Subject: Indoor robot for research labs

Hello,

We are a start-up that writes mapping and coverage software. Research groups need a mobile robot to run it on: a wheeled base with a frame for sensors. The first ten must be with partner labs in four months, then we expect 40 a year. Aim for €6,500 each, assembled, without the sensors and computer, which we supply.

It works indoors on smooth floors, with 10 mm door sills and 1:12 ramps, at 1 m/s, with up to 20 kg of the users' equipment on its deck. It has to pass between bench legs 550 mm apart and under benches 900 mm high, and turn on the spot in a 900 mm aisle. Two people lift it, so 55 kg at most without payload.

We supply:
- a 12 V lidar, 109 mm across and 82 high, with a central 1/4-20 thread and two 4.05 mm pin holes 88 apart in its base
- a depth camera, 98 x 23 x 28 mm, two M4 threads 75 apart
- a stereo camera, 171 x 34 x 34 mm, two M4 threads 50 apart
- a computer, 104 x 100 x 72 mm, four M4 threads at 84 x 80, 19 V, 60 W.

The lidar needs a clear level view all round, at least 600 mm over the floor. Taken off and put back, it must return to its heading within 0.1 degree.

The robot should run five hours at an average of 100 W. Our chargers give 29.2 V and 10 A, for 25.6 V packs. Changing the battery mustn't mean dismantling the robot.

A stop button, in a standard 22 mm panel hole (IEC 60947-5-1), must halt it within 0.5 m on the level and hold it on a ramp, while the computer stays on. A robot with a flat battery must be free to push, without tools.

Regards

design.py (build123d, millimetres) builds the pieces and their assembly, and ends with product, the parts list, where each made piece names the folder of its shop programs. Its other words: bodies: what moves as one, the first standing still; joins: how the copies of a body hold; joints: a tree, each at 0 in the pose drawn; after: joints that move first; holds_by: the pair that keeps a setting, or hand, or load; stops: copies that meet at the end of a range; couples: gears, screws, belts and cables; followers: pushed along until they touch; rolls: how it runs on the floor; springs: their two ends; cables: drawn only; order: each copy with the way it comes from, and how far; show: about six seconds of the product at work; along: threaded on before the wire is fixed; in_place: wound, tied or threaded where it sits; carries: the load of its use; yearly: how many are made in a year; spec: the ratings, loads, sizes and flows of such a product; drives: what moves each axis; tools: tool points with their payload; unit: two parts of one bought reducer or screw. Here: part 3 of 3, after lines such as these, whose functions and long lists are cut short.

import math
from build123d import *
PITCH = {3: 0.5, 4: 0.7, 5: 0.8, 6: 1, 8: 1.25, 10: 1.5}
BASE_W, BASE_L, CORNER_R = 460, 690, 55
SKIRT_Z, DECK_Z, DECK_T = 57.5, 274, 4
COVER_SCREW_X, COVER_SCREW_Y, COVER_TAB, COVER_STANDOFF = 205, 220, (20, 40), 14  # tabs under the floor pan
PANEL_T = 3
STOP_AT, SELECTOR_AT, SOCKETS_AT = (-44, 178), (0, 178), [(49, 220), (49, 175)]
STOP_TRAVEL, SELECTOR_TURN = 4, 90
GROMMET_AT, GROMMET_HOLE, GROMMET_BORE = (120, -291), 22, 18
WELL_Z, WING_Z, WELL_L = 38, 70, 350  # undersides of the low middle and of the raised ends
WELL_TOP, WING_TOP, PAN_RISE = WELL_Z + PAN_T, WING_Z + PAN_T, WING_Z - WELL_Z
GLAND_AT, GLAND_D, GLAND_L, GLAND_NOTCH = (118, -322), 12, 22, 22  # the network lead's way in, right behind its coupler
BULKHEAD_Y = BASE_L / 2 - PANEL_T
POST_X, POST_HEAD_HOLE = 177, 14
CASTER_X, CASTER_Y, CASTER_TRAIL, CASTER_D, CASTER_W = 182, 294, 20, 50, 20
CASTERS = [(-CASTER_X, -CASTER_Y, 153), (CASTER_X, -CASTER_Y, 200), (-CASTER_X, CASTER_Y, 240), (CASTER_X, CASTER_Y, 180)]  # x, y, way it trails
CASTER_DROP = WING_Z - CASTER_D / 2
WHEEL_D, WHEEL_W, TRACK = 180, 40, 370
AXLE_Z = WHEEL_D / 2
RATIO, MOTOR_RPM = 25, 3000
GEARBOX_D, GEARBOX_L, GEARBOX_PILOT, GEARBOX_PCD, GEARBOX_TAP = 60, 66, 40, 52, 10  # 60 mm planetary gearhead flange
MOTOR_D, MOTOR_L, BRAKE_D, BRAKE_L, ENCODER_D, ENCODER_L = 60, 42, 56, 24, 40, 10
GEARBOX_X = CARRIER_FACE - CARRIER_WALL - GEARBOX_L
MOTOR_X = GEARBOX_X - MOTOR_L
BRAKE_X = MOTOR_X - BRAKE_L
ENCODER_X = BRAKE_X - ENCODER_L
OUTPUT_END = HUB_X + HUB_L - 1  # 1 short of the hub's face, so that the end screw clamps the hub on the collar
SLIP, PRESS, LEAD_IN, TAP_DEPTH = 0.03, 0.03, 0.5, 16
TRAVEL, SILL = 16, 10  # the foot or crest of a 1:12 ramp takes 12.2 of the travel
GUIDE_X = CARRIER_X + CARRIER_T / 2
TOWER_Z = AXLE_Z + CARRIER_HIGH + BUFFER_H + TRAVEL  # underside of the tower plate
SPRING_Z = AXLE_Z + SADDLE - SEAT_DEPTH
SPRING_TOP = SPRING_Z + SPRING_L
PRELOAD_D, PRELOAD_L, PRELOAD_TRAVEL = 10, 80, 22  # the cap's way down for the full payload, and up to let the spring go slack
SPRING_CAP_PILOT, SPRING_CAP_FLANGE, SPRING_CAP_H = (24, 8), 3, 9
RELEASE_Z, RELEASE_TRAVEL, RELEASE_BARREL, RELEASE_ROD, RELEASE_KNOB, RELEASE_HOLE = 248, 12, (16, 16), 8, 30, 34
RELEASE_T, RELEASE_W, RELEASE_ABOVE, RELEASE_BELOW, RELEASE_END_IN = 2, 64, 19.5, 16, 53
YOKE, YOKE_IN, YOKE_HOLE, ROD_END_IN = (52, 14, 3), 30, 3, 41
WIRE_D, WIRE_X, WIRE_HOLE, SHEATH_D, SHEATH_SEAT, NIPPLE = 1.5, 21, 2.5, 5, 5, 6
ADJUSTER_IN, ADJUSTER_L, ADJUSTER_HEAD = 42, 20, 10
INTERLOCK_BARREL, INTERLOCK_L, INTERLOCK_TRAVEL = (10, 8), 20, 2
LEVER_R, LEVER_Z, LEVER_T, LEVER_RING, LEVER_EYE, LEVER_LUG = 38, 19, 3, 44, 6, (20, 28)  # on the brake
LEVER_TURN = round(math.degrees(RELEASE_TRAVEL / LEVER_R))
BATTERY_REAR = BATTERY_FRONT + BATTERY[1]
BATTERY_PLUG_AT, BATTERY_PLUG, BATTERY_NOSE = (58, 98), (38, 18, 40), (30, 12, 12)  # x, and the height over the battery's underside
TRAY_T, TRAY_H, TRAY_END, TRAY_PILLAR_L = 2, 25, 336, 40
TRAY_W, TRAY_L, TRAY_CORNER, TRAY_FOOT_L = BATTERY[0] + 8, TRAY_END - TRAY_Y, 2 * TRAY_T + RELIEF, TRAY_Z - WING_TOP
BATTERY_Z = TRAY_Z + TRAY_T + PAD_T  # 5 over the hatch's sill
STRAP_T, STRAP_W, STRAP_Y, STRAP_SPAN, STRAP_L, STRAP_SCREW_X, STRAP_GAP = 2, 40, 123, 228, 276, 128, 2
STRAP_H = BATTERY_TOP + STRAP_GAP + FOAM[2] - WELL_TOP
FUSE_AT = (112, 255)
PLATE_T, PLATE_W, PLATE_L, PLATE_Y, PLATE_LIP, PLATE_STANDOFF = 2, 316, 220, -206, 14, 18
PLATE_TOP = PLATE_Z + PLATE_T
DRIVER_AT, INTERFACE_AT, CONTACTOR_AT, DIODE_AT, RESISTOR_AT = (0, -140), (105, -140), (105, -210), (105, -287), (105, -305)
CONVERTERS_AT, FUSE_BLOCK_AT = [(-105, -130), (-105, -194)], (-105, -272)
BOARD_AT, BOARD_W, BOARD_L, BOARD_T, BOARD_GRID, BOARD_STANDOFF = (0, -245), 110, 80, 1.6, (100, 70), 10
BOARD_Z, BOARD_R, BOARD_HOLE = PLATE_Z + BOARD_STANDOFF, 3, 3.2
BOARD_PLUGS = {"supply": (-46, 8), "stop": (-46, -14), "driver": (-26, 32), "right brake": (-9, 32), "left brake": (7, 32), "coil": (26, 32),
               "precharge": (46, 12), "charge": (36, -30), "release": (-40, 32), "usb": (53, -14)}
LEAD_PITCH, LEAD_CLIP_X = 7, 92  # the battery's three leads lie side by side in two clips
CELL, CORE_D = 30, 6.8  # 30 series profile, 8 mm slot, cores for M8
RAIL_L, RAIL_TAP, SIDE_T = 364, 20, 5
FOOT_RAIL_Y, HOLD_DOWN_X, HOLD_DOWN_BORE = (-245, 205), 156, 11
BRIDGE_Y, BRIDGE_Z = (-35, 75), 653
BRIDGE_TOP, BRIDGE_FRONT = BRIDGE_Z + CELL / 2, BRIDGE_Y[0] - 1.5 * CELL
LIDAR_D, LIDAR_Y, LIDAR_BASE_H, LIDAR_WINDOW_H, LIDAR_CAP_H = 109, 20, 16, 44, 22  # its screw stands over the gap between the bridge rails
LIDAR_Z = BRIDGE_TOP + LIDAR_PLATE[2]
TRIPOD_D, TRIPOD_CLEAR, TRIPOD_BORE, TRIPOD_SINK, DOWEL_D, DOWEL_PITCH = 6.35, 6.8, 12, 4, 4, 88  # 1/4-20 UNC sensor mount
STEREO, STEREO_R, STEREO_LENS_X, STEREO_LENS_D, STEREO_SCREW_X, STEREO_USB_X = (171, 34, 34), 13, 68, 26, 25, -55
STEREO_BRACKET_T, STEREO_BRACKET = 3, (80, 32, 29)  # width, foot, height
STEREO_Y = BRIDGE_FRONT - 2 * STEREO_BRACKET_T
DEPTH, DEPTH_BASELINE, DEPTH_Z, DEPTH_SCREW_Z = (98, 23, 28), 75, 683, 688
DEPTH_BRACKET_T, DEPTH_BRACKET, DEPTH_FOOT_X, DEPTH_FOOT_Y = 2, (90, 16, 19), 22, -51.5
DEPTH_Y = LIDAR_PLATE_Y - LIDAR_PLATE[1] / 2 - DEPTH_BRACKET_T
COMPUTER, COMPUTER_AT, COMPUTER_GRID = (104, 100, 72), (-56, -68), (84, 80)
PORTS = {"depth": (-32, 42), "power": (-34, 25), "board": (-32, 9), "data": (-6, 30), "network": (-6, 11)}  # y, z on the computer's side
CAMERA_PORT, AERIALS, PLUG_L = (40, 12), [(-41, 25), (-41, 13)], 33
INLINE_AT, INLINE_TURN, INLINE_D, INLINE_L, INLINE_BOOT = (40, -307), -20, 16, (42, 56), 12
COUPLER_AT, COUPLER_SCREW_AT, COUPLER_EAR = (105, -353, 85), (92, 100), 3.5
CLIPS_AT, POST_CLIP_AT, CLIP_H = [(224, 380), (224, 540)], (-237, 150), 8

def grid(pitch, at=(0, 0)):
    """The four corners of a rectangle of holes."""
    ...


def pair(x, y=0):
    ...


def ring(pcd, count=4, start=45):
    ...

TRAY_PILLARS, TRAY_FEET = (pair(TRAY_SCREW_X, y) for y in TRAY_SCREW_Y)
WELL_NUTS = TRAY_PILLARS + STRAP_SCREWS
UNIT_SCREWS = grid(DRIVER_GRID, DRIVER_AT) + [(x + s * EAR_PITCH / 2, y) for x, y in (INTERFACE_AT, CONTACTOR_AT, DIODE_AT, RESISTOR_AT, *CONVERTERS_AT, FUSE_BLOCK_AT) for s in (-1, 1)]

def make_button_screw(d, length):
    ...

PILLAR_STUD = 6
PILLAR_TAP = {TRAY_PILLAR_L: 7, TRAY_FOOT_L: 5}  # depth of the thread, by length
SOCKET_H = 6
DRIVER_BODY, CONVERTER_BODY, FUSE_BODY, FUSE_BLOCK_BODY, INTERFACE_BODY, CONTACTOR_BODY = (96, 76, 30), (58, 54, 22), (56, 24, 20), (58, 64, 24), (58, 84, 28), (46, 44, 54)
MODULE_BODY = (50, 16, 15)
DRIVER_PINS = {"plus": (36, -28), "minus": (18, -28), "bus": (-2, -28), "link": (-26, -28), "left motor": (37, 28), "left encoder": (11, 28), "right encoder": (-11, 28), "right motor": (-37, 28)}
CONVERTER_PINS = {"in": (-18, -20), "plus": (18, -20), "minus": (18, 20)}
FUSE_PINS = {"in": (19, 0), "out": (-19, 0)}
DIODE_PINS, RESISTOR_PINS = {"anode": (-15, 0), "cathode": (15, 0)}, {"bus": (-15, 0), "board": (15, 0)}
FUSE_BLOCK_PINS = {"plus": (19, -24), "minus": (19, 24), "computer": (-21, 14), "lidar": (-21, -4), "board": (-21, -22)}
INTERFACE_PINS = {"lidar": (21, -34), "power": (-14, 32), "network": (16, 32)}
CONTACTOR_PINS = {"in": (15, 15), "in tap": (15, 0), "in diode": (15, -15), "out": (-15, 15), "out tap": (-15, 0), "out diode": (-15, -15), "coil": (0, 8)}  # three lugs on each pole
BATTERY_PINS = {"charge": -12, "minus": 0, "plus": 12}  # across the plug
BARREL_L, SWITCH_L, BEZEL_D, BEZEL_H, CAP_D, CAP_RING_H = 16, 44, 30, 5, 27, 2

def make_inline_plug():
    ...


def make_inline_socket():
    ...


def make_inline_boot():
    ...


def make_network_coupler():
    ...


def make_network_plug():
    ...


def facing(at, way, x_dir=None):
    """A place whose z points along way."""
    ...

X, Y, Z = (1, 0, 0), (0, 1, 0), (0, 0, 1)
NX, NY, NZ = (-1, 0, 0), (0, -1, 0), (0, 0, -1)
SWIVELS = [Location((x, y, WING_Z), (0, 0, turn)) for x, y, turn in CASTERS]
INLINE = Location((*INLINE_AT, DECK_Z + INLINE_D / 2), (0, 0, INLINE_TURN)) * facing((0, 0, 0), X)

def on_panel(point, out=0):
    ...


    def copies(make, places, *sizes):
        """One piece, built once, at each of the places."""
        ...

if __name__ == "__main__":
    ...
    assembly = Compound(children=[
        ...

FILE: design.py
        *copies(make_button_screw, [facing((x, y, z), Y) for half, y, z in ((STEREO_SCREW_X, STEREO_Y + STEREO_BRACKET_T, BRIDGE_Z), (DEPTH_BASELINE / 2, DEPTH_Y + DEPTH_BRACKET_T, DEPTH_SCREW_Z)) for x in (-half, half)], 4, 8),  # Camera screw
        INLINE * make_inline_plug(),  # Inline plug-1
        INLINE * make_inline_socket(),  # Inline socket-1
        INLINE * Pos(0, 0, INLINE_L[1] - INLINE_BOOT) * make_inline_boot(),  # Inline boot-1
        Pos(COUPLER_AT) * make_network_coupler(),  # Network coupler-1
        Pos(COUPLER_AT) * make_network_plug(),  # Network plug-1
        *copies(make_button_screw, [on_panel(COUPLER_SCREW_AT, PANEL_T + COUPLER_EAR)], 4, 12),  # Coupler screw
    ])


# ================================================================ wiring
def dressed(d, *corners):
    """Places and headings of a cable that runs straight between rounded corners."""
    p = [Vector(c) for c in corners]
    ways = [(b - a).normalized() for a, b in zip(p, p[1:])]
    marks = [(p[0], ways[0])]
    for corner, come, go in zip(p[1:], ways, ways[1:]):
        back = max(3.6 * d * math.tan(math.radians(come.get_angle(go)) / 2), 2 * d)
        marks += [(corner - come * back, come), (corner + go * back, go)]
    return marks + [(p[-1], ways[-1])]


def cable(d, finish, *way, last="chassis"):
    """way: dressed stretches, and between them single points where the cable lies loose."""
    marks = [m for item in way for m in (item if isinstance(item, list) else [(Vector(item), None)])]
    through = []
    for k, (at, heading) in enumerate(marks):
        heading = heading or ((at - marks[k - 1][0]).normalized() + (marks[k + 1][0] - at).normalized()).normalized()
        through.append([last if k > len(marks) - 4 else "chassis", list(at), list(heading)])
    return {"d": d, "finish": finish, "through": through}


def run(d, finish, *corners, last="chassis"):
    return cable(d, finish, dressed(d, *corners), last=last)


def over(point, z):
    return (point[0], point[1], z)


def arch(d, finish, start, end, z, last="chassis"):
    """From one upright socket to another, over the height z."""
    return run(d, finish, start, over(start, z), over(end, z), end, last=last)


def heading(point, way):
    return [(Vector(point), Vector(way).normalized())]


def pin(at, body, pins, name):
    return (at[0] + pins[name][0], at[1] + pins[name][1], PLATE_TOP + body[2] + SOCKET_H)


def driver(name):
    return pin(DRIVER_AT, DRIVER_BODY, DRIVER_PINS, name)


def contactor(name):
    return pin(CONTACTOR_AT, CONTACTOR_BODY, CONTACTOR_PINS, name)


def fuse(name):
    return (FUSE_AT[0], FUSE_AT[1] + FUSE_PINS[name][0], WING_TOP + FUSE_BODY[2] + SOCKET_H)


def diode(name):
    return pin(DIODE_AT, MODULE_BODY, DIODE_PINS, name)


def resistor(name):
    return pin(RESISTOR_AT, MODULE_BODY, RESISTOR_PINS, name)


def fuse_block(name):
    return pin(FUSE_BLOCK_AT, FUSE_BLOCK_BODY, FUSE_BLOCK_PINS, name)


def converter(k, name):
    return pin(CONVERTERS_AT[k], CONVERTER_BODY, CONVERTER_PINS, name)


def interface(name):
    return pin(INTERFACE_AT, INTERFACE_BODY, INTERFACE_PINS, name)


def battery(name, out=0, up=0):
    """Where a lead leaves the battery's plug."""
    return (BATTERY_PLUG_AT[0] + BATTERY_PINS[name], BATTERY_REAR + BATTERY_PLUG[2] + out, BATTERY_Z + BATTERY_PLUG_AT[1] + up)


def clipped(lane):
    """Lane -1, 0 or 1: forward through the clips on the battery strap and under the tower plate."""
    x = LEAD_CLIP_X + LEAD_PITCH * lane
    return [(x, STRAP_Y + 40, OVER_STRAP), (x, STRAP_Y - 28, OVER_STRAP), (x, 28, UNDER_TOWER), (x, -28, UNDER_TOWER)]


def release_cable(side, s):
    """Sheath and wire from the yoke to one brake. The sheath comes down on its lug in a free bow, which follows the suspension."""
    x, y, carrier = s * (BRAKE_X + LEVER_Z), -s * LEVER_R, f"{side} carrier"
    seat = BULKHEAD_Y - ADJUSTER_IN - ADJUSTER_L - ADJUSTER_HEAD + SHEATH_SEAT
    crest = TOWER_Z - TRAVEL - SHEATH_D / 2 if y < 0 else OVER_STRAP + TRAVEL  # the left one passes under the tower plate, the right one comes down just past the battery strap
    way = [["chassis", [s * WIRE_X, seat, RELEASE_Z], NY], ["chassis", [s * WIRE_X, seat - 20, RELEASE_Z], NY], [carrier, [x, y - BOWDEN_LEAN + BOWDEN_R, crest], NY],
           [carrier, [x, y - BOWDEN_LEAN, crest - BOWDEN_R], NZ], [carrier, [x, y, AXLE_Z + LEVER_LUG[1] + 2], NZ], [carrier, [x, y, AXLE_Z + LEVER_LUG[1] - SHEATH_SEAT], NZ]]
    ends = [["release knob", [s * WIRE_X, BULKHEAD_Y - YOKE_IN + NIPPLE, RELEASE_Z], NY], [f"{side} brake lever", [x, y, AXLE_Z - LEVER_EYE / 2 - NIPPLE], NZ]]
    return [{"d": SHEATH_D, "finish": BLACK, "through": way}, {"d": WIRE_D, "finish": "steel", "through": [ends[0], *way, ends[1]]}]


def network_lead():
    """From the coupler's plug one half turn under the panel's edge, up through the gland, and by the clip on the post to the lidar's interface."""
    down, up = (Vector(*at[:2], WING_TOP - GLAND_L) for at in (COUPLER_AT, GLAND_AT))
    bottom = (down + up) / 2 - Vector(0, 0, (up - down).length / 2)
    x, (y, z) = POST_X - CELL / 2 - CLIP_H / 2, POST_CLIP_AT
    return cable(5.5, BLACK, heading(over(COUPLER_AT, COUPLER_AT[2] - 14), NZ), heading(down, NZ), heading(bottom, up - down),
                 dressed(5.5, up, over(GLAND_AT, z), (x, y - 50, z), (x, y + 80, z), over(interface("network"), z), interface("network")))


def to_carrier(d, start, socket, z, side):
    """A lead to a sprung gearmotor. It bows up over its span, so that it has slack for the whole travel."""
    end = (socket[0] * (1 if side == "left" else -1), *socket[1:])
    marks = dressed(d, start, over(start, z), over(end, z), end)
    return cable(d, BLACK, marks[:3], (marks[2][0] + marks[3][0]) / 2 + Vector(0, 0, SLACK), marks[3:], last=f"{side} carrier")


def board(name):
    return (BOARD_AT[0] + BOARD_PLUGS[name][0], BOARD_AT[1] + BOARD_PLUGS[name][1], BOARD_Z + BOARD_T)


def terminal(at, dx=0, out=0):
    return (at[0] + dx, SWITCH_L - BULKHEAD_Y + out, at[1])


def plug(name, dz=0):
    return (COMPUTER_AT[0] + COMPUTER[0] / 2 + PLUG_L, COMPUTER_AT[1] + PORTS[name][0], DECK_Z + PORTS[name][1] + dz)


def inline(along):
    """A cable that runs into one end of the inline connector."""
    return heading((INLINE * Pos(0, 0, along)).position, INLINE.z_axis.direction * -along)


def grommet(turn, z):
    """A cable's place in the deck grommet."""
    (x, y), = ring(11, 1, turn)
    return (GROMMET_AT[0] + x, GROMMET_AT[1] + y, z)


def down_the_gantry(lane):
    """Lane 0, 1 or 2: from behind the bridge down the right plate, and along the deck behind the front rail."""
    x, y, step = 4 - RAIL_L / 2, CLIPS_AT[0][0] + 8 * (lane - 1), 6 * lane
    behind, sill, low, along = 142 + step, DECK_Z + CELL + 16 - step, DECK_Z + 15 - step, FOOT_RAIL_Y[0] + CELL + 4
    return [(x, behind, 632 - step), (x, behind, 574 + step), (x, y, 574 + step), (x, y, sill), (x, 160 + step, sill), (x, 120 + step, low), (x, along, low), (0, along, low)]


RED, BLACK, BLUE, WHITE, YELLOW = "red plastic", "black rubber", "#1c5fa8 plastic", "white plastic", "#e8c020 plastic"
MOTOR_SOCKET = (MOTOR_X + MOTOR_L / 2, 0, AXLE_Z + MOTOR_D / 2 + 5)
UNDER_BRIDGE, BOWDEN_R, BOWDEN_LEAN = BRIDGE_TOP - CELL - CLIP_H / 2, 50, 14
USB_SOCKET = over(board("usb"), BOARD_Z + 7)
USB_BEND = USB_SOCKET[0] + PLUG_L + 19  # a straight plug lies in the lane between contactor and diode
OVER_STRAP, UNDER_TOWER, SLACK = WELL_TOP + STRAP_H + STRAP_T + CLIP_H / 2, TOWER_Z - CLIP_H / 2, 8
BRAKE_SOCKET = (BRAKE_X + BRAKE_L / 2, 0, AXLE_Z + BRAKE_D / 2 + 5)
ENCODER_SOCKET = (ENCODER_X + ENCODER_L / 2, 0, AXLE_Z + ENCODER_D / 2 + 5)

# Rails
#   25.6 V, 30 A: battery (25 Ah LiFePO4 with its BMS) > battery plug > 170 mm of lead > main fuse > contactor > motor driver; 6 mm2 red and black.
#     Pulling the plug, at the rear hatch, makes the whole robot dead. The return diode, from the contactor's output to its input, leads braking current back to the battery.
#   25.6 V, 10 A: contactor's input > selector > fuse block; 4 mm2, as the main fuse is all that guards it. The block's return bar goes to the driver's minus terminal.
#   19 V, 5 A: fuse block (5 A) > computer converter > red and blue leads > computer, which feeds both cameras by USB.
#   12 V, 3 A: fuse block (2 A) > lidar converter > lidar interface > inline connector > lidar.
#   25.6 V, 3 A: fuse block (3 A) > control board > its 5 V 0.5 A regulator, the driver's logic supply (J4) and the safety loop.
#   Safety loop, 1.2 A at most: stop button (J2) > interlock switch, closed only while the release knob is home (J9) > the charge socket's contact, which a charger's plug
#     opens (J5) > contactor coil (J3), both brakes (J6, J7), the driver's enable input (J4) and the precharge (J8). So stop button, charger and selector each cut the drives
#     twice over and close the brakes, whatever the software does, and the robot can't drive with its brakes released by hand.
#   29.2 V, 10 A: charge socket > battery plug > the battery's fused charge port.
#   A single black cable on a supply rail has both cores in one sheath.
# Loads and inputs
#   Motors, 5.5 A rated and 13 A peak each: driver channels 1 and 2 (20 A), three cores of 1.5 mm2.
#   Brakes, 0.25 A each: board J6 and J7, switched by Q2.
#   Encoders and Hall sensors: the driver's feedback inputs, with 5 V from its logic supply, so that they count on through a stop.
#   Precharge: J8 > 47 Ohm resistor > contactor's output; 0.55 A fills the driver's 2,000 uF in 0.5 s. The board closes the contactor once the driver reports
#     its bus within 1.5 V of the battery (30 A of inrush), and refuses to run if the auxiliary contact (J3) shows a weld.
#   Control board: serial link to the driver (J4), USB to the computer. Lidar data: interface > coupler > yellow lead > computer.
cables = [
    run(5, RED, battery("plus"), battery("plus", 21), (fuse("in")[0], *battery("plus", 21)[1:]), over(fuse("in"), battery("plus")[2]), fuse("in")),
    run(5, RED, fuse("out"), over(fuse("out"), OVER_STRAP), *clipped(1), (108, -120, 204), over(contactor("in"), 204), contactor("in")),
    run(5, BLACK, battery("minus"), battery("minus", 22), battery("minus", 22, OVER_STRAP - battery("minus")[2]), *clipped(0), (LEAD_CLIP_X, -104, 216), over(driver("minus"), 216), driver("minus")),
    run(5, BLACK, terminal(SOCKETS_AT[1], 4), terminal(SOCKETS_AT[1], 4, 40), (66, -200, 232), (LEAD_CLIP_X - LEAD_PITCH, -112, 240), *clipped(-1)[::-1],
        battery("charge", 22, OVER_STRAP - battery("charge")[2]), battery("charge", 22), battery("charge")),
    arch(5, RED, contactor("out"), driver("plus"), 174),
    arch(3.5, RED, contactor("out diode"), diode("anode"), 166),
    arch(3.5, RED, contactor("in diode"), diode("cathode"), 166),
    arch(3.5, RED, contactor("out tap"), resistor("bus"), 176),
    arch(2, RED, board("precharge"), resistor("board"), 134),
    run(3.5, RED, contactor("in tap"), over(contactor("in tap"), 190), (40, -236, 190), terminal(SELECTOR_AT, 5, 34), terminal(SELECTOR_AT, 5)),
    run(3.5, RED, terminal(SELECTOR_AT, -5), terminal(SELECTOR_AT, -5, 22), (-34, -276, 156), over(fuse_block("plus"), 156), fuse_block("plus")),
    arch(3.5, BLACK, fuse_block("minus"), driver("bus"), 168),
    run(4, BLACK, fuse_block("computer"), over(fuse_block("computer"), 142), (-140, -214, 142), over(converter(0, "in"), 142), converter(0, "in")),
    arch(4, BLACK, fuse_block("lidar"), converter(1, "in"), 156),
    arch(4, BLACK, fuse_block("board"), board("supply"), 140),
    run(3, BLACK, terminal(SOCKETS_AT[1], -5), (terminal(SOCKETS_AT[1], -5)[0], board("charge")[1], SOCKETS_AT[1][1]), over(board("charge"), 140), board("charge")),
    run(4, BLACK, terminal(STOP_AT), over(board("stop"), STOP_AT[1]), board("stop")),
    arch(4, BLACK, board("coil"), contactor("coil"), 182),
    arch(4, "grey plastic", board("driver"), driver("link"), 146),
    *[lead for side in ("left", "right") for lead in (
        to_carrier(6, driver(f"{side} motor"), MOTOR_SOCKET, 172, side), to_carrier(4.5, driver(f"{side} encoder"), ENCODER_SOCKET, 162, side),
        to_carrier(3.5, board(f"{side} brake"), BRAKE_SOCKET, 186, side))],
    arch(4, BLACK, converter(1, "plus"), interface("power"), 152),
    cable(3, RED, dressed(3, converter(0, "plus"), over(converter(0, "plus"), 206), grommet(0, 206), grommet(0, 300)),
          (124, -270, 331), (103, -232, 331), (86, -182, 325), (58, -118, 309), heading(plug("power", 1.5), NX)),
    cable(3, BLUE, dressed(3, converter(0, "minus"), over(converter(0, "minus"), 212), grommet(62, 212), grommet(62, 298)),
          (118, -266, 321), (110, -232, 324), (92, -174, 319), (56, -120, 303), heading(plug("power", -1.5), NX)),
    cable(4, BLACK, dressed(4, USB_SOCKET, (USB_BEND, *USB_SOCKET[1:]), (USB_BEND, USB_SOCKET[1], 158), grommet(-62, 186), grommet(-62, 302)),
          (135, -286, 328), (144, -248, 338), (130, -182, 326), (106, -138, 305), (70, -108, 288), heading(plug("board"), NX)),
    cable(4, BLACK, dressed(4, terminal(SOCKETS_AT[0]), terminal(SOCKETS_AT[0], 0, 32), (85, -266, SOCKETS_AT[0][1]), grommet(140, SOCKETS_AT[0][1]), grommet(140, 294)),
          (96, -275, 315), (72, -205, 312), (56, -110, 315), heading(plug("data"), NX)),
    cable(5, BLACK, dressed(5, (0, LIDAR_Y + LIDAR_D / 2 + 10, LIDAR_Z + LIDAR_BASE_H / 2), (0, 142, LIDAR_Z + LIDAR_BASE_H / 2), (0, 142, 632), *down_the_gantry(0)),
          (96, -204, 286), (142, -199, 284), (160, -184, 298), (144, -176, 316), (108, -196, 315), (66, -202, 321), (20, -216, 323), (-16, -250, 319), (-28, -278, 308), (-20, -288, 288), inline(-INLINE_L[0])),
    cable(5, BLACK, dressed(5, interface("lidar"), over(interface("lidar"), 182), (140, -214, 182), (130, -256, 186), grommet(220, 194), grommet(220, 282)), (121, -305, 305), (127, -326, 302), (117, -335, 287), inline(INLINE_L[1])),
    cable(4, BLACK, dressed(4, (DEPTH[0] / 2 + 5, DEPTH_Y - 9, DEPTH_Z - 7), (72, DEPTH_Y - 9, 672), (72, 20, 672), (72, 20, 626), (40, 148, 626), *down_the_gantry(1)),
          (100, -209, 277), (150, -202, 277), (162, -172, 286), (146, -156, 304), (112, -140, 320), (72, -110, 321), heading(plug("depth"), NX)),
    cable(4, WHITE, dressed(4, (STEREO_USB_X, STEREO_Y, UNDER_BRIDGE), (STEREO_USB_X, 60, UNDER_BRIDGE), (STEREO_USB_X, 110, 620), (STEREO_USB_X, 154, 620), *down_the_gantry(2)),
          (45, -190, 276), (63, -144, 277), (68, -85, 278), (70, -20, 284), (70, 62, 284), (44, 132, 280), (-10, 157, 279), (-70, 152, 279), (-114, 122, 279), (-140, 62, 281), (-143, -6, 285),
          heading((COMPUTER_AT[0] - COMPUTER[0] / 2 - 15, COMPUTER_AT[1] + CAMERA_PORT[0], DECK_Z + CAMERA_PORT[1]), X)),
    cable(5.5, YELLOW, heading(plug("network"), X), (48, -87, 282), (48, -116, 277), (60, -173, 282), (93, -181, 287), (112, -189, 293), (120, -222, 311), (132, -280, 312), (135, -332, 295), (131, -359, 253), (123, -362, 205), (110, -356, 162),
          heading(over(COUPLER_AT, COUPLER_AT[2] + 51), NZ)),
    network_lead(),
    run(3, BLACK, (0, BULKHEAD_Y - RELEASE_END_IN - INTERLOCK_L, RELEASE_Z), (0, 28, UNDER_TOWER), (0, -28, UNDER_TOWER), over(board("release"), 226), board("release")),
    *release_cable("left", 1), *release_cable("right", -1),
]


# ================================================================ product
def some(name, *numbers):
    return [f"{name}-{k}" for k in numbers]


def every(name, last, first=1):
    return some(name, *range(first, last + 1))


def put(names, way=Z, travel=60):
    return {"put": names, "from": list(way), "travel": travel}


def group(name, *steps):
    return {"group": name, "steps": list(steps)}


def joined(names, to, how):
    return [[name, to, how] for name in names]


def shop(material, finish, *names):
    return {name: {"folder": name.lower().replace(" ", "_"), "material": material, "finish": finish} for name in names}


def standard(size, finish, *names):
    return {name: {"bought": size, "finish": finish} for name in names}


def unit(bought, finish, grams, material, threads=()):
    return {"bought": bought, "finish": finish, "grams": grams, "material": material, **({"threads": list(threads)} if threads else {})}


def thread(d, start, end, male=False, pitch=None):
    return {"male": male, "d": d, "pitch": pitch or PITCH[d], "from": list(start), "to": list(end)}


def tapped(d, points, z0, z1):
    return [thread(d, (x, y, z0), (x, y, z1)) for x, y in points]


def drive_steps(k):
    """Drive k, built on the bench and lowered on its shafts: 1 is the left one, 2 the right."""
    out, back = (X, NX) if k == 1 else (NX, X)

    def one(*names):
        return [f"{name}-{k}" for name in names]

    return [
        group(f"drive {k}", put(one("Carrier")), put(some("Linear bearing", 4 * k - 3, 4 * k - 1), NZ, 150), put(some("Bearing spacer", 2 * k - 1, 2 * k), NZ, 100),
              put(some("Linear bearing", 4 * k - 2, 4 * k), NZ, 80), put(some("Bump stop", 2 * k - 1, 2 * k)),
              put(one("Gearbox", "Gearbox output", "Motor stator", "Motor rotor", "Brake", "Brake lever", "Encoder"), back, 90), put(every("Gearbox screw", 4 * k, 4 * k - 3), out),
              put(one("Wheel key")), put(one("Wheel hub", "Tyre"), out), put(one("Hub washer"), out), put(one("Hub screw"), out)),
        put([f"@drive {k}"], Z, 280)]


def cover_steps(k):
    out = X if k == 1 else NX
    return [group(f"cover {k}", put(some("Side cover", k)), put(some("Deck side nut", 2 * k - 1, 2 * k), NZ, 10), put(every("Cover peg", 4 * k, 4 * k - 3), out, 15)),
            put([f"@cover {k}"], out, 120)]


def release_steps():
    """Built into the rear bulkhead on the bench. What goes on the rod comes up between the bracket's walls first."""
    def on_rod(name, along):
        return {"put": [name], "path": [[0, -along, 0], [0, 0, -40]]}

    return [put(["Release bracket-1"], NY), put(["Release control-1", "Release knob-1"], Y), on_rod("Release nut-1", 38), on_rod("Release yoke-1", 12), on_rod("Yoke nut-1", 9),
            put(["Interlock nut-1", *every("Adjuster nut", 4, 3)], NZ, 40), put(["Interlock switch-1", "Interlock plunger-1"], NY, 30),
            put(every("Adjuster nut", 2), NY, 30), put(every("Cable adjuster", 2), NY, 30)]


def trailing(way):
    return {f"{corner} swivel": way - turn for corner, (_, _, turn) in zip(CORNERS, CASTERS)}


def driven(place, distance=None):
    return {"roll": place, **{f"{corner} caster": -round(math.degrees((distance or place) / (CASTER_D / 2))) for corner in CORNERS}}


SIDES = ((1, "left", 1), (2, "right", -1))
CORNERS = ("front right", "front left", "rear right", "rear left")
ALU, SHEET, STEEL, PROFILE = "aluminium 6061-T6", "aluminium 5052-H32", "structural steel S355", "aluminium 6063-T6"
DARK, ZINC, ANODISED = "blackened steel", "zinc steel", "#1b1b1d anodised"
GEARMOTOR = ("brushless motor 24 V 100 W 3000 rpm with planetary gearbox 25:1 for 1000 N of wheel load, "
             "spring-applied brake 0.25 N m with a release lever for a cable (coil 24 V 6 W), Hall sensors and 1024-line encoder")
WHEEL, CAP = "drive wheel 180 x 40, rubber on aluminium, bore 16 H7 with keyway, 100 kg", "dust cap for a 22 mm panel socket"
CASTER, LIDAR = "swivel castor 50 mm, 40 kg, plate 56 x 56", "16-beam lidar 12 V 12 W"
STOP, SELECTOR = "emergency stop switch 22 mm, twist release, NC, 24 V 3 A", "selector switch 22 mm, two positions with detent, 24 V 10 A"
CAMERA, COMPUTER_NAME = "stereo camera USB 5 V 2 W", "embedded GPU computer 19 V 60 W with fan"
CONNECTOR, COUPLER = "inline circular connector, 8 poles, 12 V 3 A", "RJ45 inline coupler with its plugs"
CONTROL, INTERLOCK = "push-pull cable control with button lock, M16 x 1.5, 12 mm stroke", "plunger switch M10 x 1, NO, 24 V 3 A"
PRELOAD_TURNS = 360 * PRELOAD_TRAVEL / PITCH[PRELOAD_D]
BULKHEADS = {1: "Front bulkhead-1", 2: "Rear bulkhead-1"}
WEB_NUTS = {1: every("Panel nut", 3) + ["Coupler nut-1"], 2: every("Panel nut", 7, 4)}
PAN_NUTS = every("Pan nut", len(WELL_NUTS + TRAY_FEET)) + every("Fuse nut", 2)
BARREL = [thread(22, (0, 0, 0), (0, 0, -BARREL_L), True, 1)]

product = {
    "name": "Mobile robot research platform",
    "yearly": 40,
    "pieces": {
        **shop(STEEL, "black paint", "Floor pan", "Deck rib", "Tower plate", "Release yoke"),
        **shop(SHEET, "white paint", "Front bulkhead", "Rear bulkhead", "Side cover", "Front panel", "Rear panel"),
        **shop(SHEET, "#1b1b1d paint", "Deck"),
        **shop(SHEET, ANODISED, "Left plate", "Right plate", "Stereo bracket", "Depth bracket"),
        **shop(SHEET, "aluminium", "Battery tray", "Battery strap", "Battery clamp", "Electronics plate", "Release bracket"),
        **shop(PROFILE, ANODISED, "Post", "Tower post", "Foot rail", "Top rail", "Bridge rail", "Cleat"),
        **shop(PROFILE, "aluminium", "Bearing spacer"),
        **shop(ALU, ANODISED, "Lidar plate"),
        **shop(ALU, "aluminium", "Carrier"),
        **shop("steel C45", DARK, "Hub washer", "Spring cap"),
        **shop("hardened shaft steel", "steel", "Guide shaft"),
        **shop("spring steel", DARK, "Spring"),
        **shop("rubber EPDM", "black rubber", "Droop pad"),
        **shop("PET", "white plastic", "Tray pad"),
        **shop("foam", "black rubber", "Strap pad"),
        **shop("FR4", "green", "Control board"),

        "Encoder": unit(GEARMOTOR, "black plastic", 40, "PA6"),
        "Brake": unit(GEARMOTOR, "steel", 260, "steel"),
        "Brake lever": unit(GEARMOTOR, ZINC, 22, "steel"),
        "Motor stator": unit(GEARMOTOR, "black paint", 380, "steel"),
        "Motor rotor": unit(GEARMOTOR, "steel", 170, "steel"),
        "Gearbox": unit(GEARMOTOR, "steel", 850, "steel", tapped(5, ring(GEARBOX_PCD), GEARBOX_L, GEARBOX_L - GEARBOX_TAP)),
        "Gearbox output": unit(GEARMOTOR, "steel", 280, "steel", tapped(6, [(0, 0)], OUTPUT_END - GEARBOX_X, OUTPUT_END - GEARBOX_X - TAP_DEPTH)),
        "Wheel hub": unit(WHEEL, "aluminium", 570, "aluminium"),
        "Tyre": unit(WHEEL, "black rubber", 240, "rubber"),
        "Linear bearing": unit("linear ball bearing LM12LUU", "steel", 80, "steel"),
        "Wheel key": unit("parallel key DIN 6885 A 5 x 5 x 32", "steel", 6, "steel"),
        "Bump stop": unit("hollow rubber buffer 25 x 40, bore 13", "black rubber", 16, "rubber"),
        "Release control": unit(CONTROL, ZINC, 34, "steel", [thread(RELEASE_BARREL[0], (0, 0, 0), (0, 0, -RELEASE_BARREL[1]), True, 1.5)]),
        "Release knob": unit(CONTROL, "black plastic", 30, "steel", [thread(5, (0, 0, -YOKE_IN), (0, 0, -ROD_END_IN), True)]),
        "Interlock switch": unit(INTERLOCK, "black plastic", 10, "PA6", [thread(INTERLOCK_BARREL[0], (0, 0, 0), (0, 0, INTERLOCK_BARREL[1]), True, 1)]),
        "Interlock plunger": unit(INTERLOCK, "steel", 2, "steel"),
        "Cable adjuster": unit("Bowden cable adjuster M6 x 20 for a 5 mm sheath", ZINC, 6, "steel", [thread(6, (0, 0, ADJUSTER_L), (0, 0, 0), True)]),
        "Wire nipple": unit("crimp nipple 6 x 6 for 1.5 mm Bowden wire", "brass", 1.3, "brass"),
        "Caster plate": unit(CASTER, ZINC, 85, "steel"),
        "Caster fork": unit(CASTER, ZINC, 75, "steel"),
        "Caster wheel": unit(CASTER, "#1e1e20 plastic", 40, "PA6"),

        "Battery": unit("LiFePO4 battery 25.6 V 25 Ah with BMS protection, thermistor, fused charge port, socket and carrying handle", "#2458b0 plastic", 6600, "ABS"),
        "Battery plug": unit("keyed battery plug, 2 poles 50 A and 2 poles 15 A", "red plastic", 45, "PC"),
        "Motor driver": unit("two-channel brushless motor driver 24 V 2 x 20 A with separate logic supply and enable input", "dark grey paint", 320, "aluminium"),
        "Contactor": unit("DC contactor 50 A with auxiliary contact, coil 24 V 3 W", "black plastic", 190, "PA6"),
        "Return diode": unit("rectifier diode module 100 V 40 A, insulated base", "black plastic", 35, "PA6"),
        "Precharge resistor": unit("aluminium-housed resistor 47 Ohm 50 W", "#c8a030 anodised", 32, "aluminium"),
        "Main fuse": unit("MIDI fuse 32 V 30 A in its holder", "black plastic", 45, "PA6"),
        "Fuse block": unit("blade fuse block 32 V with return bar, fuses 5 A, 2 A and 3 A", "black plastic", 95, "PA6"),
        "Computer converter": unit("DC-DC converter 24 V to 19 V 5 A", "aluminium", 140, "aluminium"),
        "Lidar converter": unit("DC-DC converter 24 V to 12 V 3 A", "aluminium", 120, "aluminium"),
        "Lidar interface": unit("lidar interface box 12 V with Ethernet", "grey paint", 160, "aluminium"),
        "Stop switch": unit(STOP, "black plastic", 30, "PA6", BARREL),
        "Stop button": unit(STOP, "#c01820 plastic", 12, "PA6"),
        "Selector switch": unit(SELECTOR, "black plastic", 30, "PA6", BARREL),
        "Selector ring": unit(SELECTOR, "chrome", 6, "zinc"),
        "Selector knob": unit(SELECTOR, "black plastic", 6, "PA6"),
        "Data socket": unit("panel socket USB, 22 mm", "black plastic", 20, "PA6", BARREL),
        "Charge socket": unit("panel socket 2 poles 30 V 15 A with a 2 A break contact that the plug opens, 22 mm", "black plastic", 24, "PA6", BARREL),
        "Socket cap": unit(CAP, "black rubber", 6, "rubber"),
        "Cap ring": unit(CAP, "chrome", 1.5, "brass"),
        "Barrel nut": unit("panel nut M22 x 1", "black plastic", 3, "PA6", [thread(22, (0, 0, 0), (0, 0, 5), False, 1)]),
        "Computer": unit(COMPUTER_NAME, "#2a2a2e paint", 870, "aluminium", tapped(4, grid(COMPUTER_GRID), 0, 6.5)),
        "Aerial socket": unit(COMPUTER_NAME, "chrome", 6, "brass"),
        "Plug": unit("moulded cable plug", "black plastic", 7, "PVC"),
        "Camera plug": unit("moulded USB plug", "white plastic", 3, "PVC"),
        "Lidar base": unit(LIDAR, "#6e6e74 paint", 300, "aluminium", [thread(TRIPOD_D, (0, 0, 0), (0, 0, 10), False, 1.27)]),
        "Lidar window": unit(LIDAR, "#0c3f48 plastic", 420, "PC"),
        "Lidar cap": unit(LIDAR, "#6e6e74 paint", 150, "aluminium"),
        "Stereo camera": unit(CAMERA, "#1c1c1f plastic", 150, "aluminium", tapped(4, pair(STEREO_SCREW_X), 0, 7)),
        "Stereo lens": unit(CAMERA, "#38383c plastic", 3, "PC"),
        "Depth camera": unit("active stereo depth camera with IMU, USB 5 V 5 W", "black plastic", 91, "aluminium", tapped(4, pair(DEPTH_BASELINE / 2, DEPTH_SCREW_Z - DEPTH_Z), 0, 8)),
        "Inline plug": unit(CONNECTOR, "black plastic", 14, "PA6"),
        "Inline socket": unit(CONNECTOR, "chrome", 20, "brass"),
        "Inline boot": unit(CONNECTOR, "black rubber", 0.5, "rubber"),
        "Network coupler": unit(COUPLER, "black plastic", 12, "ABS"),
        "Network plug": unit(COUPLER, "#c89858 plastic", 2, "PC"),
        "Duck": unit("toy duck", "#fcb814 plastic", 8, "PVC"),
        "Deck grommet": unit("rubber grommet 22 x 18 for 4 mm sheet", "black rubber", 2, "rubber"),
        "Cable clip": unit("self-adhesive cable clip", "black plastic", 1, "PA6"),
        "Cable tie": unit("cable tie 3.6 x 100 with self-adhesive mount", "black plastic", 1.5, "PA6"),

        **standard("CLINCH M4", ZINC, "Unit nut", "Coupler nut", "Fuse nut"),
        **standard("STUD M4x10", ZINC, "Cover peg"),
        **standard(f"STANDOFF M4x{COVER_STANDOFF}", ZINC, "Cover standoff"),
        **standard("CLINCH M5", ZINC, "Pan nut", "Tray nut", "Bulkhead nut", "Deck end nut", "Deck side nut"),
        **standard("CLINCH M6", ZINC, "Rib nut", "Panel nut"),
        **standard(f"STANDOFF M4x{PLATE_STANDOFF}", ZINC, "Plate standoff"),
        **standard(f"STANDOFF M3x{BOARD_STANDOFF}", ZINC, "Board standoff"),
        **standard("ISO7380 M3x6", ZINC, "Board screw"),
        **standard("ISO7380 M4x12", ZINC, "Coupler screw"),
        **standard("ISO7380 M4x8", DARK, "Plate screw", "Unit screw", "Cover screw", "Camera screw", "Depth bracket screw"),
        **standard("ISO7380 M4x10", DARK, "Computer screw", "Fuse screw"),
        **standard("ISO7380 M5x6", ZINC, "Tray screw"),
        **standard("ISO7380 M5x8", ZINC, "Battery screw", "Bulkhead screw"),
        **standard("ISO7380 M5x10", DARK, "Stereo bracket screw"),
        **standard("ISO7380 M6x14", ZINC, "Caster screw"),
        **standard("ISO7380 M6x45", ZINC, "Front foot screw"),
        **standard("ISO4762 M5x16", DARK, "Gearbox screw"),
        **standard("ISO4762 M6x35", DARK, "Rear foot screw"),
        **standard("ISO4762 M8x16", DARK, "Cleat screw"),
        **standard("ISO4762 M8x20", DARK, "Top rail screw", "Tower screw"),
        **standard("ISO10642 M5x10", DARK, "Deck screw"),
        **standard("ISO10642 M5x16", DARK, "Lidar plate screw"),
        **standard("ISO10642 M6x20", DARK, "Hub screw"),
        **standard("ISO7040 M6", ZINC, "Caster nut"),
        **standard("ISO7040 M5", ZINC, "Yoke nut"),
        **standard(f"ISO4017 M{PRELOAD_D}x{PRELOAD_L}", ZINC, "Preload bolt"),
        **standard(f"ISO4035 M{PRELOAD_D}", ZINC, "Tower nut", "Lock nut"),
        **standard("ISO4035 M6", ZINC, "Adjuster nut"),
        **standard("ISO4035 M10x1", ZINC, "Interlock nut"),
        **standard("ISO4035 M12x1.5", ZINC, "Gland nut"),
        **standard("ISO4035 M16x1.5", ZINC, "Release nut"),
        **standard("GLAND M12", "black plastic", "Cable gland"),
        **standard("ISO4032 M8", DARK, "Cleat nut"),
        **standard("ISO2338 4x10", "steel", "Dowel"),
        "Diamond pin": unit("ground diamond dowel pin 4 x 10, shank m6, head 3.98", "steel", 1, "steel"),
        "Panel screw": unit("flat-head socket screw M6x10, head 13 x 1.5", DARK, 4, "steel", [thread(6, (0, 0, 0), (0, 0, -10), True)]),
        "Post screw": unit("flat-head socket screw M8x16, head 13 x 1.5", ZINC, 7, "steel", [thread(8, (0, 0, 0), (0, 0, -16), True)]),
        "Rail screw": unit("countersunk socket screw DIN 7991 M8x20, head 16", DARK, 9, "steel", [thread(8, (0, 0, -4), (0, 0, -20), True)]),
        "Shaft screw": unit("flanged button head screw M5x12", ZINC, 3, "steel", [thread(5, (0, 0, 0), (0, 0, -12), True)]),
        "Thumb screw": unit("knurled thumb screw DIN 464 M5x12", ZINC, 16, "steel", [thread(5, (0, 0, 0), (0, 0, -12), True)]),
        **{name: unit(f"hexagon spacer M5 x {length:g}, male and female", ZINC, grams, "steel", [thread(5, (0, 0, 0), (0, 0, -PILLAR_STUD), True), *tapped(5, [(0, 0)], length, length - PILLAR_TAP[length])])
           for name, length, grams in (("Tray pillar", TRAY_PILLAR_L, 17), ("Tray foot", TRAY_FOOT_L, 3))},
        "Lidar screw": unit("button head screw 1/4-20 x 1/2", DARK, 4, "steel", [thread(TRIPOD_D, (0, 0, 0), (0, 0, -12.7), True, 1.27)]),
        "Slot nut": unit("slot nut M5 for an 8 mm slot", ZINC, 9, "steel", [thread(5, (0, 0, -0.6), (0, 0, -7.9))]),
    },
    "bodies": {
        "chassis": ["Floor pan-1"],
        **{f"{side} carrier": [f"{name}-{k}" for name in ("Carrier", "Encoder", "Brake", "Motor stator", "Gearbox")] + some("Bump stop", 2 * k - 1, 2 * k) + some("Bearing spacer", 2 * k - 1, 2 * k)
           + every("Linear bearing", 4 * k, 4 * k - 3) + every("Gearbox screw", 4 * k, 4 * k - 3) for k, side, _ in SIDES},
        **{f"{side} {name.lower()}": some(name, k) for k, side, _ in SIDES for name in ("Spring cap", "Lock nut")},
        **{f"{side} brake lever": [f"Brake lever-{k}", f"Wire nipple-{k + 2}"] for k, side, _ in SIDES},
        "release knob": ["Release knob-1", "Release yoke-1", "Yoke nut-1", *every("Wire nipple", 2)],
        "interlock plunger": ["Interlock plunger-1"],
        **{f"{side} wheel": [f"{name}-{k}" for name in ("Gearbox output", "Wheel key", "Wheel hub", "Tyre", "Hub washer", "Hub screw")] for k, side, _ in SIDES},
        **{f"{side} rotor": some("Motor rotor", k) for k, side, _ in SIDES},
        **{f"{corner} fork": some("Caster fork", k) for k, corner in enumerate(CORNERS, 1)},
        **{f"{corner} roller": some("Caster wheel", k) for k, corner in enumerate(CORNERS, 1)},
        "stop button": ["Stop button-1"],
        "selector knob": ["Selector knob-1"],
    },

    "joins": [
        *joined(PAN_NUTS + every("Plate standoff", 6) + every("Cover standoff", 4), "Floor pan-1", "press"),
        *joined(every("Droop pad", 4), "Floor pan-1", "glue"),
        *joined(every("Unit nut", len(UNIT_SCREWS)) + every("Board standoff", 4), "Electronics plate-1", "press"),
        *[join for k in (1, 2) for join in (
            *joined(every("Rib nut", 4 * k, 4 * k - 3), f"Deck rib-{k}", "press"),
            *joined(WEB_NUTS[k] + every("Bulkhead nut", 3 * k, 3 * k - 2) + some("Deck end nut", 2 * k - 1, 2 * k), BULKHEADS[k], "press"),
            *joined(every("Cover peg", 4 * k, 4 * k - 3) + some("Deck side nut", 2 * k - 1, 2 * k), f"Side cover-{k}", "press"),
            *joined(every("Linear bearing", 4 * k, 4 * k - 3), f"Carrier-{k}", "glue"),  # retaining compound, against the shoulder and the spacer
            *joined(some("Bump stop", 2 * k - 1, 2 * k), f"Carrier-{k}", "glue"),
            [f"Wheel key-{k}", f"Gearbox output-{k}", "press"],
            [f"Hub screw-{k}", f"Gearbox output-{k}", "glue"])],  # thread locker
        *joined(every("Tray nut", 2), "Battery tray-1", "press"), ["Tray pad-1", "Battery tray-1", "glue"],
        *joined(every("Strap pad", 2), "Battery strap-1", "glue"), *joined(every("Strap pad", 4, 3), "Battery clamp-1", "glue"),
        ["Deck grommet-1", "Deck-1", "snap"],
        ["Socket cap-1", "Data socket-1", "press"], ["Socket cap-2", "Charge socket-1", "press"],
        *joined(every("Plug", len(PORTS)) + ["Camera plug-1"], "Computer-1", "press"), ["Battery plug-1", "Battery-1", "press"],  # held by the springs of their sockets
        *joined(["Dowel-1", "Diamond pin-1"], "Lidar plate-1", "press"),
        *joined(every("Cable clip", 2), "Right plate-1", "glue"), ["Cable clip-3", "Bridge rail-1", "glue"], ["Cable clip-4", "Post-2", "glue"], ["Cable tie-1", "Deck rib-1", "glue"],
        ["Cable clip-5", "Battery strap-1", "glue"], *joined(every("Cable clip", 7, 6), "Tower plate-1", "glue"),
        ["Duck-1", "Lidar cap-1", "glue"],  # an adhesive pad
        ["Inline plug-1", "Deck-1", "rests"], ["Inline socket-1", "Deck-1", "rests"],
    ],
    "joints": [
        # Below 0 a suspension follows a dip in the floor; at its upper end the rubber bump stop begins to give.
        # Empty, the tyres carry 280 N and the casters 180 N (123 N with the wheels on a 10 mm sill, 111 N on the crest of a 1:12 ramp). The caps are run down 1.1 mm
        # for each kg of payload, with the side covers off: with 20 kg, centred within 100 mm of the axle, the tyres carry 404 N and the casters 252 N.
        *[joint for k, side, s in SIDES for joint in (
            {"name": f"{side} suspension", "type": "slide", "on": "chassis", "moves": f"{side} carrier", "at": [s * GUIDE_X, 0, AXLE_Z], "axis": Z, "range": [-TRAVEL, TRAVEL]},
            {"name": f"{side} lock nut", "type": "screw", "on": "chassis", "moves": f"{side} lock nut", "at": [s * GUIDE_X, 0, SPRING_TOP + SPRING_CAP_H], "axis": Z, "pitch": PITCH[PRELOAD_D],
             "range": [0, PRELOAD_TURNS], "holds_by": [f"Lock nut-{k}", f"Spring cap-{k}"]},
            {"name": f"{side} preload", "type": "screw", "on": "chassis", "moves": f"{side} spring cap", "at": [s * GUIDE_X, 0, SPRING_TOP], "axis": Z, "pitch": PITCH[PRELOAD_D],
             "range": [-PRELOAD_TURNS, PRELOAD_TURNS], "after": {f"{side} lock nut": PRELOAD_TURNS}, "holds_by": [f"Lock nut-{k}", f"Spring cap-{k}"]},
            {"name": f"{side} brake lever", "type": "hinge", "on": f"{side} carrier", "moves": f"{side} brake lever", "at": [s * (BRAKE_X + LEVER_Z), 0, AXLE_Z], "axis": [-s, 0, 0], "range": [0, LEVER_TURN]},
            {"name": f"{side} wheel", "type": "hinge", "on": f"{side} carrier", "moves": f"{side} wheel", "at": [s * TRACK / 2, 0, AXLE_Z], "axis": X},
            {"name": f"{side} rotor", "type": "hinge", "on": f"{side} carrier", "moves": f"{side} rotor", "at": [s * MOTOR_SOCKET[0], 0, AXLE_Z], "axis": X})],
        *[joint for corner, (x, y, turn), swivel in zip(CORNERS, CASTERS, SWIVELS) for joint in (
            {"name": f"{corner} swivel", "type": "hinge", "on": "chassis", "moves": f"{corner} fork", "at": [x, y, WING_Z - 10], "axis": Z},
            {"name": f"{corner} caster", "type": "hinge", "on": f"{corner} fork", "moves": f"{corner} roller", "at": list((swivel * Pos(CASTER_TRAIL, 0, -CASTER_DROP)).position), "axis": list(swivel.y_axis.direction)})],
        {"name": "stop", "type": "slide", "on": "chassis", "moves": "stop button", "at": list(on_panel(STOP_AT).position), "axis": Y, "range": [0, STOP_TRAVEL], "holds_by": ["Stop button-1", "Stop switch-1"]},
        {"name": "selector", "type": "hinge", "on": "chassis", "moves": "selector knob", "at": list(on_panel(SELECTOR_AT).position), "axis": NY, "range": [0, SELECTOR_TURN], "holds_by": ["Selector knob-1", "Selector switch-1"]},
        # Drawn out, the knob on the rear panel frees both brakes without any power. Its first 2 mm open the safety loop, before the brakes begin to lift.
        {"name": "release", "type": "slide", "on": "chassis", "moves": "release knob", "at": [0, BULKHEAD_Y, RELEASE_Z], "axis": Y, "range": [0, RELEASE_TRAVEL], "holds_by": ["Release knob-1", "Release control-1"]},
        {"name": "interlock", "type": "slide", "on": "chassis", "moves": "interlock plunger", "at": [0, BULKHEAD_Y - RELEASE_END_IN, RELEASE_Z], "axis": Y, "range": [0, INTERLOCK_TRAVEL]},
    ],
    "stops": [stop for k, side, _ in SIDES for stop in (
        {"joint": f"{side} suspension", "at": TRAVEL, "between": [f"Bump stop-{2 * k}", "Tower plate-1"]},
        {"joint": f"{side} preload", "at": -PRELOAD_TURNS, "between": [f"Spring cap-{k}", f"Preload bolt-{k}"]},
        {"joint": f"{side} lock nut", "at": PRELOAD_TURNS, "between": [f"Lock nut-{k}", f"Tower nut-{k}"]},
        {"joint": f"{side} suspension", "at": -TRAVEL, "between": [f"Carrier-{k}", f"Droop pad-{2 * k}"]})],
    "couples": [couple for k, side, _ in SIDES for couple in (
        {"follows": f"{side} rotor", "drive": f"{side} wheel", "ratio": RATIO, "between": [f"Motor rotor-{k}", f"Gearbox output-{k}"], "unit": True},
        {"follows": f"{side} brake lever", "drive": "release", "ratio": LEVER_TURN / RELEASE_TRAVEL, "cable": True})],
    "followers": [{"joint": "interlock", "between": ["Interlock plunger-1", "Release knob-1"], "toward": 1}],
    # 0.32 N m x 25 x 85% = 6.8 N m. The driver does the running stops. Without power the brakes give 0.25 N m x 25 = 6.25 N m a wheel, 139 N in all:
    # the robot stops from 1.13 m/s in 0.24 m, laden in 0.33 m, and stays on a 1:12 ramp, which pulls 55 N. Such a stop pitches the empty robot with 31 N m,
    # against the 56 N m (41 N m in reverse) that keep its trailing casters down; laden it is 36 N m against 87 and 49 N m.
    "drives": [{"joint": f"{side} wheel", "by": [f"Motor stator-{k}", f"Motor rotor-{k}"], "rated": 6.5, "peak": 15, "speed": 6 * MOTOR_RPM / RATIO, "brake": True} for k, side, _ in SIDES],
    "springs": [{"copy": f"Spring-{k}", "from": [f"{side} spring cap", [s * GUIDE_X, 0, SPRING_TOP]], "to": [f"{side} carrier", [s * GUIDE_X, 0, SPRING_Z]]} for k, side, s in SIDES],
    "rolls": {"along": NY, "wheels": [[f"{side} wheel", f"Tyre-{k}"] for k, side, _ in SIDES]},
    "tools": [{"on": "Deck-1", "at": [0, 60, DECK_Z], "payload_kg": 20}],
    "carries": [{"on": ["Deck-1"], "newtons": 200}],
    "cables": cables,
    "order": [
        put(["Floor pan-1"]), put(PAN_NUTS + every("Plate standoff", 6), NZ), put(every("Cover standoff", 4)),
        *[put([f"Caster plate-{k}", f"Caster fork-{k}", f"Caster wheel-{k}"], NZ) for k in range(1, 5)],
        *[{"put": some("Caster nut", *range(first, 17, 2)), "path": [[0, aside, 0], [0, 0, -70]]} for first, aside in ((1, -36), (2, 36))], put(every("Caster screw", 16)),
        put(every("Guide shaft", 4)), put(every("Shaft screw", 4), NZ), put(every("Droop pad", 4), Z, 230),
        *drive_steps(1), *drive_steps(2), put(every("Tower post", 4), Z, 230), put(every("Post screw", 12, 9), NZ), put(every("Spring", 2), Z, 140),
        group("tower", put(every("Preload bolt", 2)), *[put(every(name, 2), Z, 90) for name in ("Spring cap", "Lock nut", "Tower nut")],
              put(["Tower plate-1"]), put(every("Tower nut", 4, 3)), put(some("Cable clip", 6, 7), NZ)),
        # The tower plate goes on and comes off with both caps run right up. With the pan on blocks the springs are then 2 mm slack, and the plate is laid by hand on spigots
        # that are in full view; on its wheels 14 mm and 40 N a spring are left, which the tower screws' 17 mm of thread take up and let go. The caps are run down last.
        put(["@tower"], Z, 100), put(every("Tower screw", 4) + every("Shaft screw", 8, 5)),
        put(every("Tray pillar", 2) + every("Tray foot", 2) + ["Main fuse-1"], Z, 160), put(every("Fuse screw", 2), Z, 160),
        group("tray", put(["Battery tray-1"]), put(every("Tray nut", 2), NZ), put(["Tray pad-1"])), put(["@tray"], Z, 160), put(every("Tray screw", 4), Z, 160),
        group("strap", put(["Battery strap-1"]), put(every("Strap pad", 2), NZ, 200)), put(["@strap"], Z, 200), put(every("Battery screw", 2), Z, 200), put(["Cable clip-5"]),
        group("electrics", put(["Electronics plate-1"]), put(every("Unit nut", len(UNIT_SCREWS)) + every("Board standoff", 4), NZ),
              put(["Motor driver-1", "Contactor-1", "Return diode-1", "Precharge resistor-1", "Fuse block-1", "Computer converter-1", "Lidar converter-1", "Lidar interface-1", "Control board-1"]),
              put(every("Unit screw", len(UNIT_SCREWS)) + every("Board screw", 4), Z, 80)),
        put(["@electrics"], Z, 160), put(every("Plate screw", 6), Z, 160),
        put(every("Post", 4), Z, 200), put(every("Post screw", 4), NZ), put(["Cable clip-4"], NX, 20),
        *[step for k in (1, 2) for step in (group(f"rib {k}", put(some("Deck rib", k)), put(every("Rib nut", 4 * k, 4 * k - 3), NZ)), put([f"@rib {k}"]))], put(every("Post screw", 8, 5)), put(["Cable tie-1"], NY, 30),
        *[step for k, out, back, fittings in ((1, NY, Y, [put(["Cable gland-1"], NZ, 40), put(["Gland nut-1"], Z, 15)]), (2, Y, NY, release_steps())) for step in (
            group(f"bulkhead {k}", put([BULKHEADS[k]]), put(WEB_NUTS[k], back), put(some("Deck end nut", 2 * k - 1, 2 * k), NZ, 10),
                  put(every("Bulkhead nut", 3 * k, 3 * k - 2), Z, 10), *fittings), put([f"@bulkhead {k}"], out, 100))],
        put(every("Bulkhead screw", 6), NZ),
        {"put": every("Wire nipple", 4), "in_place": "threaded"},  # the wires are threaded and their nipples crimped on, as is the network lead's plug after its gland
        put(["Stop switch-1", "Stop button-1"], NY), put(["Selector switch-1", "Selector ring-1", "Selector knob-1"], NY), put(["Data socket-1", "Charge socket-1"], NY),
        put(every("Barrel nut", 4), Y, 45), *[put([f"Socket cap-{k}", f"Cap ring-{k}"], NY) for k in (1, 2)],
        group("deck", put(["Deck-1"]), put(["Deck grommet-1", "Computer-1", *every("Aerial socket", 2)]), put(every("Computer screw", 4), NZ),
              put(every("Plug", len(PORTS)), X), put(["Camera plug-1"], NX)),
        put(["@deck"]), put(every("Deck screw", 4)),
        group("gantry", put(["Right plate-1"]), put(every("Foot rail", 2) + every("Bridge rail", 2) + ["Top rail-1"] + every("Cable clip", 2), X),
              put(every("Rail screw", 16, 9) + some("Top rail screw", 3, 4), NX), put(every("Slot nut", 6), X, 300),
              put(["Left plate-1"], X), put(every("Rail screw", 8) + some("Top rail screw", 1, 2), X),
              put(every("Cleat", 2), NY, 80), put(some("Cleat screw", 1, 2), X), put(some("Cleat screw", 3, 4), NX), put(some("Cleat nut", 1, 2), NX, 20), put(some("Cleat nut", 3, 4), X, 20)),
        put(["@gantry"], Z, 120), put(every("Front foot screw", 4) + every("Rear foot screw", 4)),
        group("lidar plate", put(["Lidar plate-1"]), put(["Dowel-1", "Diamond pin-1"])), put(["@lidar plate"]), put(every("Lidar plate screw", 4), Z, 100),
        put(["Lidar base-1", "Lidar window-1", "Lidar cap-1"]), put(["Lidar screw-1"], NZ),  # from below, through the gap between the bridge rails
        group("stereo", put(["Stereo camera-1", *every("Stereo lens", 3)]), put(["Stereo bracket-1"], Y), put(some("Camera screw", 1, 2), Y)),
        put(["@stereo"], NY), put(every("Stereo bracket screw", 2) + ["Cable clip-3"], NZ),
        group("depth", put(["Depth camera-1"]), put(["Depth bracket-1"], Y), put(some("Camera screw", 3, 4), Y)),
        put(["@depth"], Z, 100), put(every("Depth bracket screw", 2), Z, 100),
        *cover_steps(1), *cover_steps(2), put(every("Deck screw", 8, 5)), put(every("Cover screw", 4), NZ),
        # The battery goes in last, through the hatch, and is changed the same way: rear panel, plug, two thumb screws, clamp.
        put(["Battery-1"], Y, 320), group("clamp", put(["Battery clamp-1"]), put(every("Strap pad", 4, 3), NY)), put(["@clamp"], Y, 150),
        put(every("Thumb screw", 2), Z, 25), put(["Battery plug-1"], Y, 150),
        put(["Front panel-1"], NY), put(["Rear panel-1"], Y), put(every("Panel screw", 3), NY), put(every("Panel screw", 7, 4), Y),
        put(["Inline plug-1", "Inline socket-1", "Inline boot-1"]), put(["Network coupler-1", "Network plug-1"], NY), put(["Coupler screw-1"], NY), put(["Duck-1"]),
    ],
    "show": [
        {"move": {**trailing(90), **driven(60)}, "seconds": 0.7},
        {"move": driven(700), "seconds": 1.8},
        {"move": {"left suspension": SILL, "right suspension": SILL, **driven(760)}, "seconds": 0.3},
        {"move": {"left suspension": 0, "right suspension": 0, **driven(820)}, "seconds": 0.3},
        {"move": {**trailing(270), **driven(760, 880)}, "seconds": 0.8},
        {"move": driven(100, 1540), "seconds": 1.8},
        {"move": {"stop": STOP_TRAVEL, "selector": SELECTOR_TURN}, "seconds": 0.4},
        {"move": {"release": RELEASE_TRAVEL}, "seconds": 0.3},
    ],
    "spec": {"size": [BASE_W, None, None], "grams": 41300, "volts": 25.6, "watts": 100, "run_hours": 5},
}
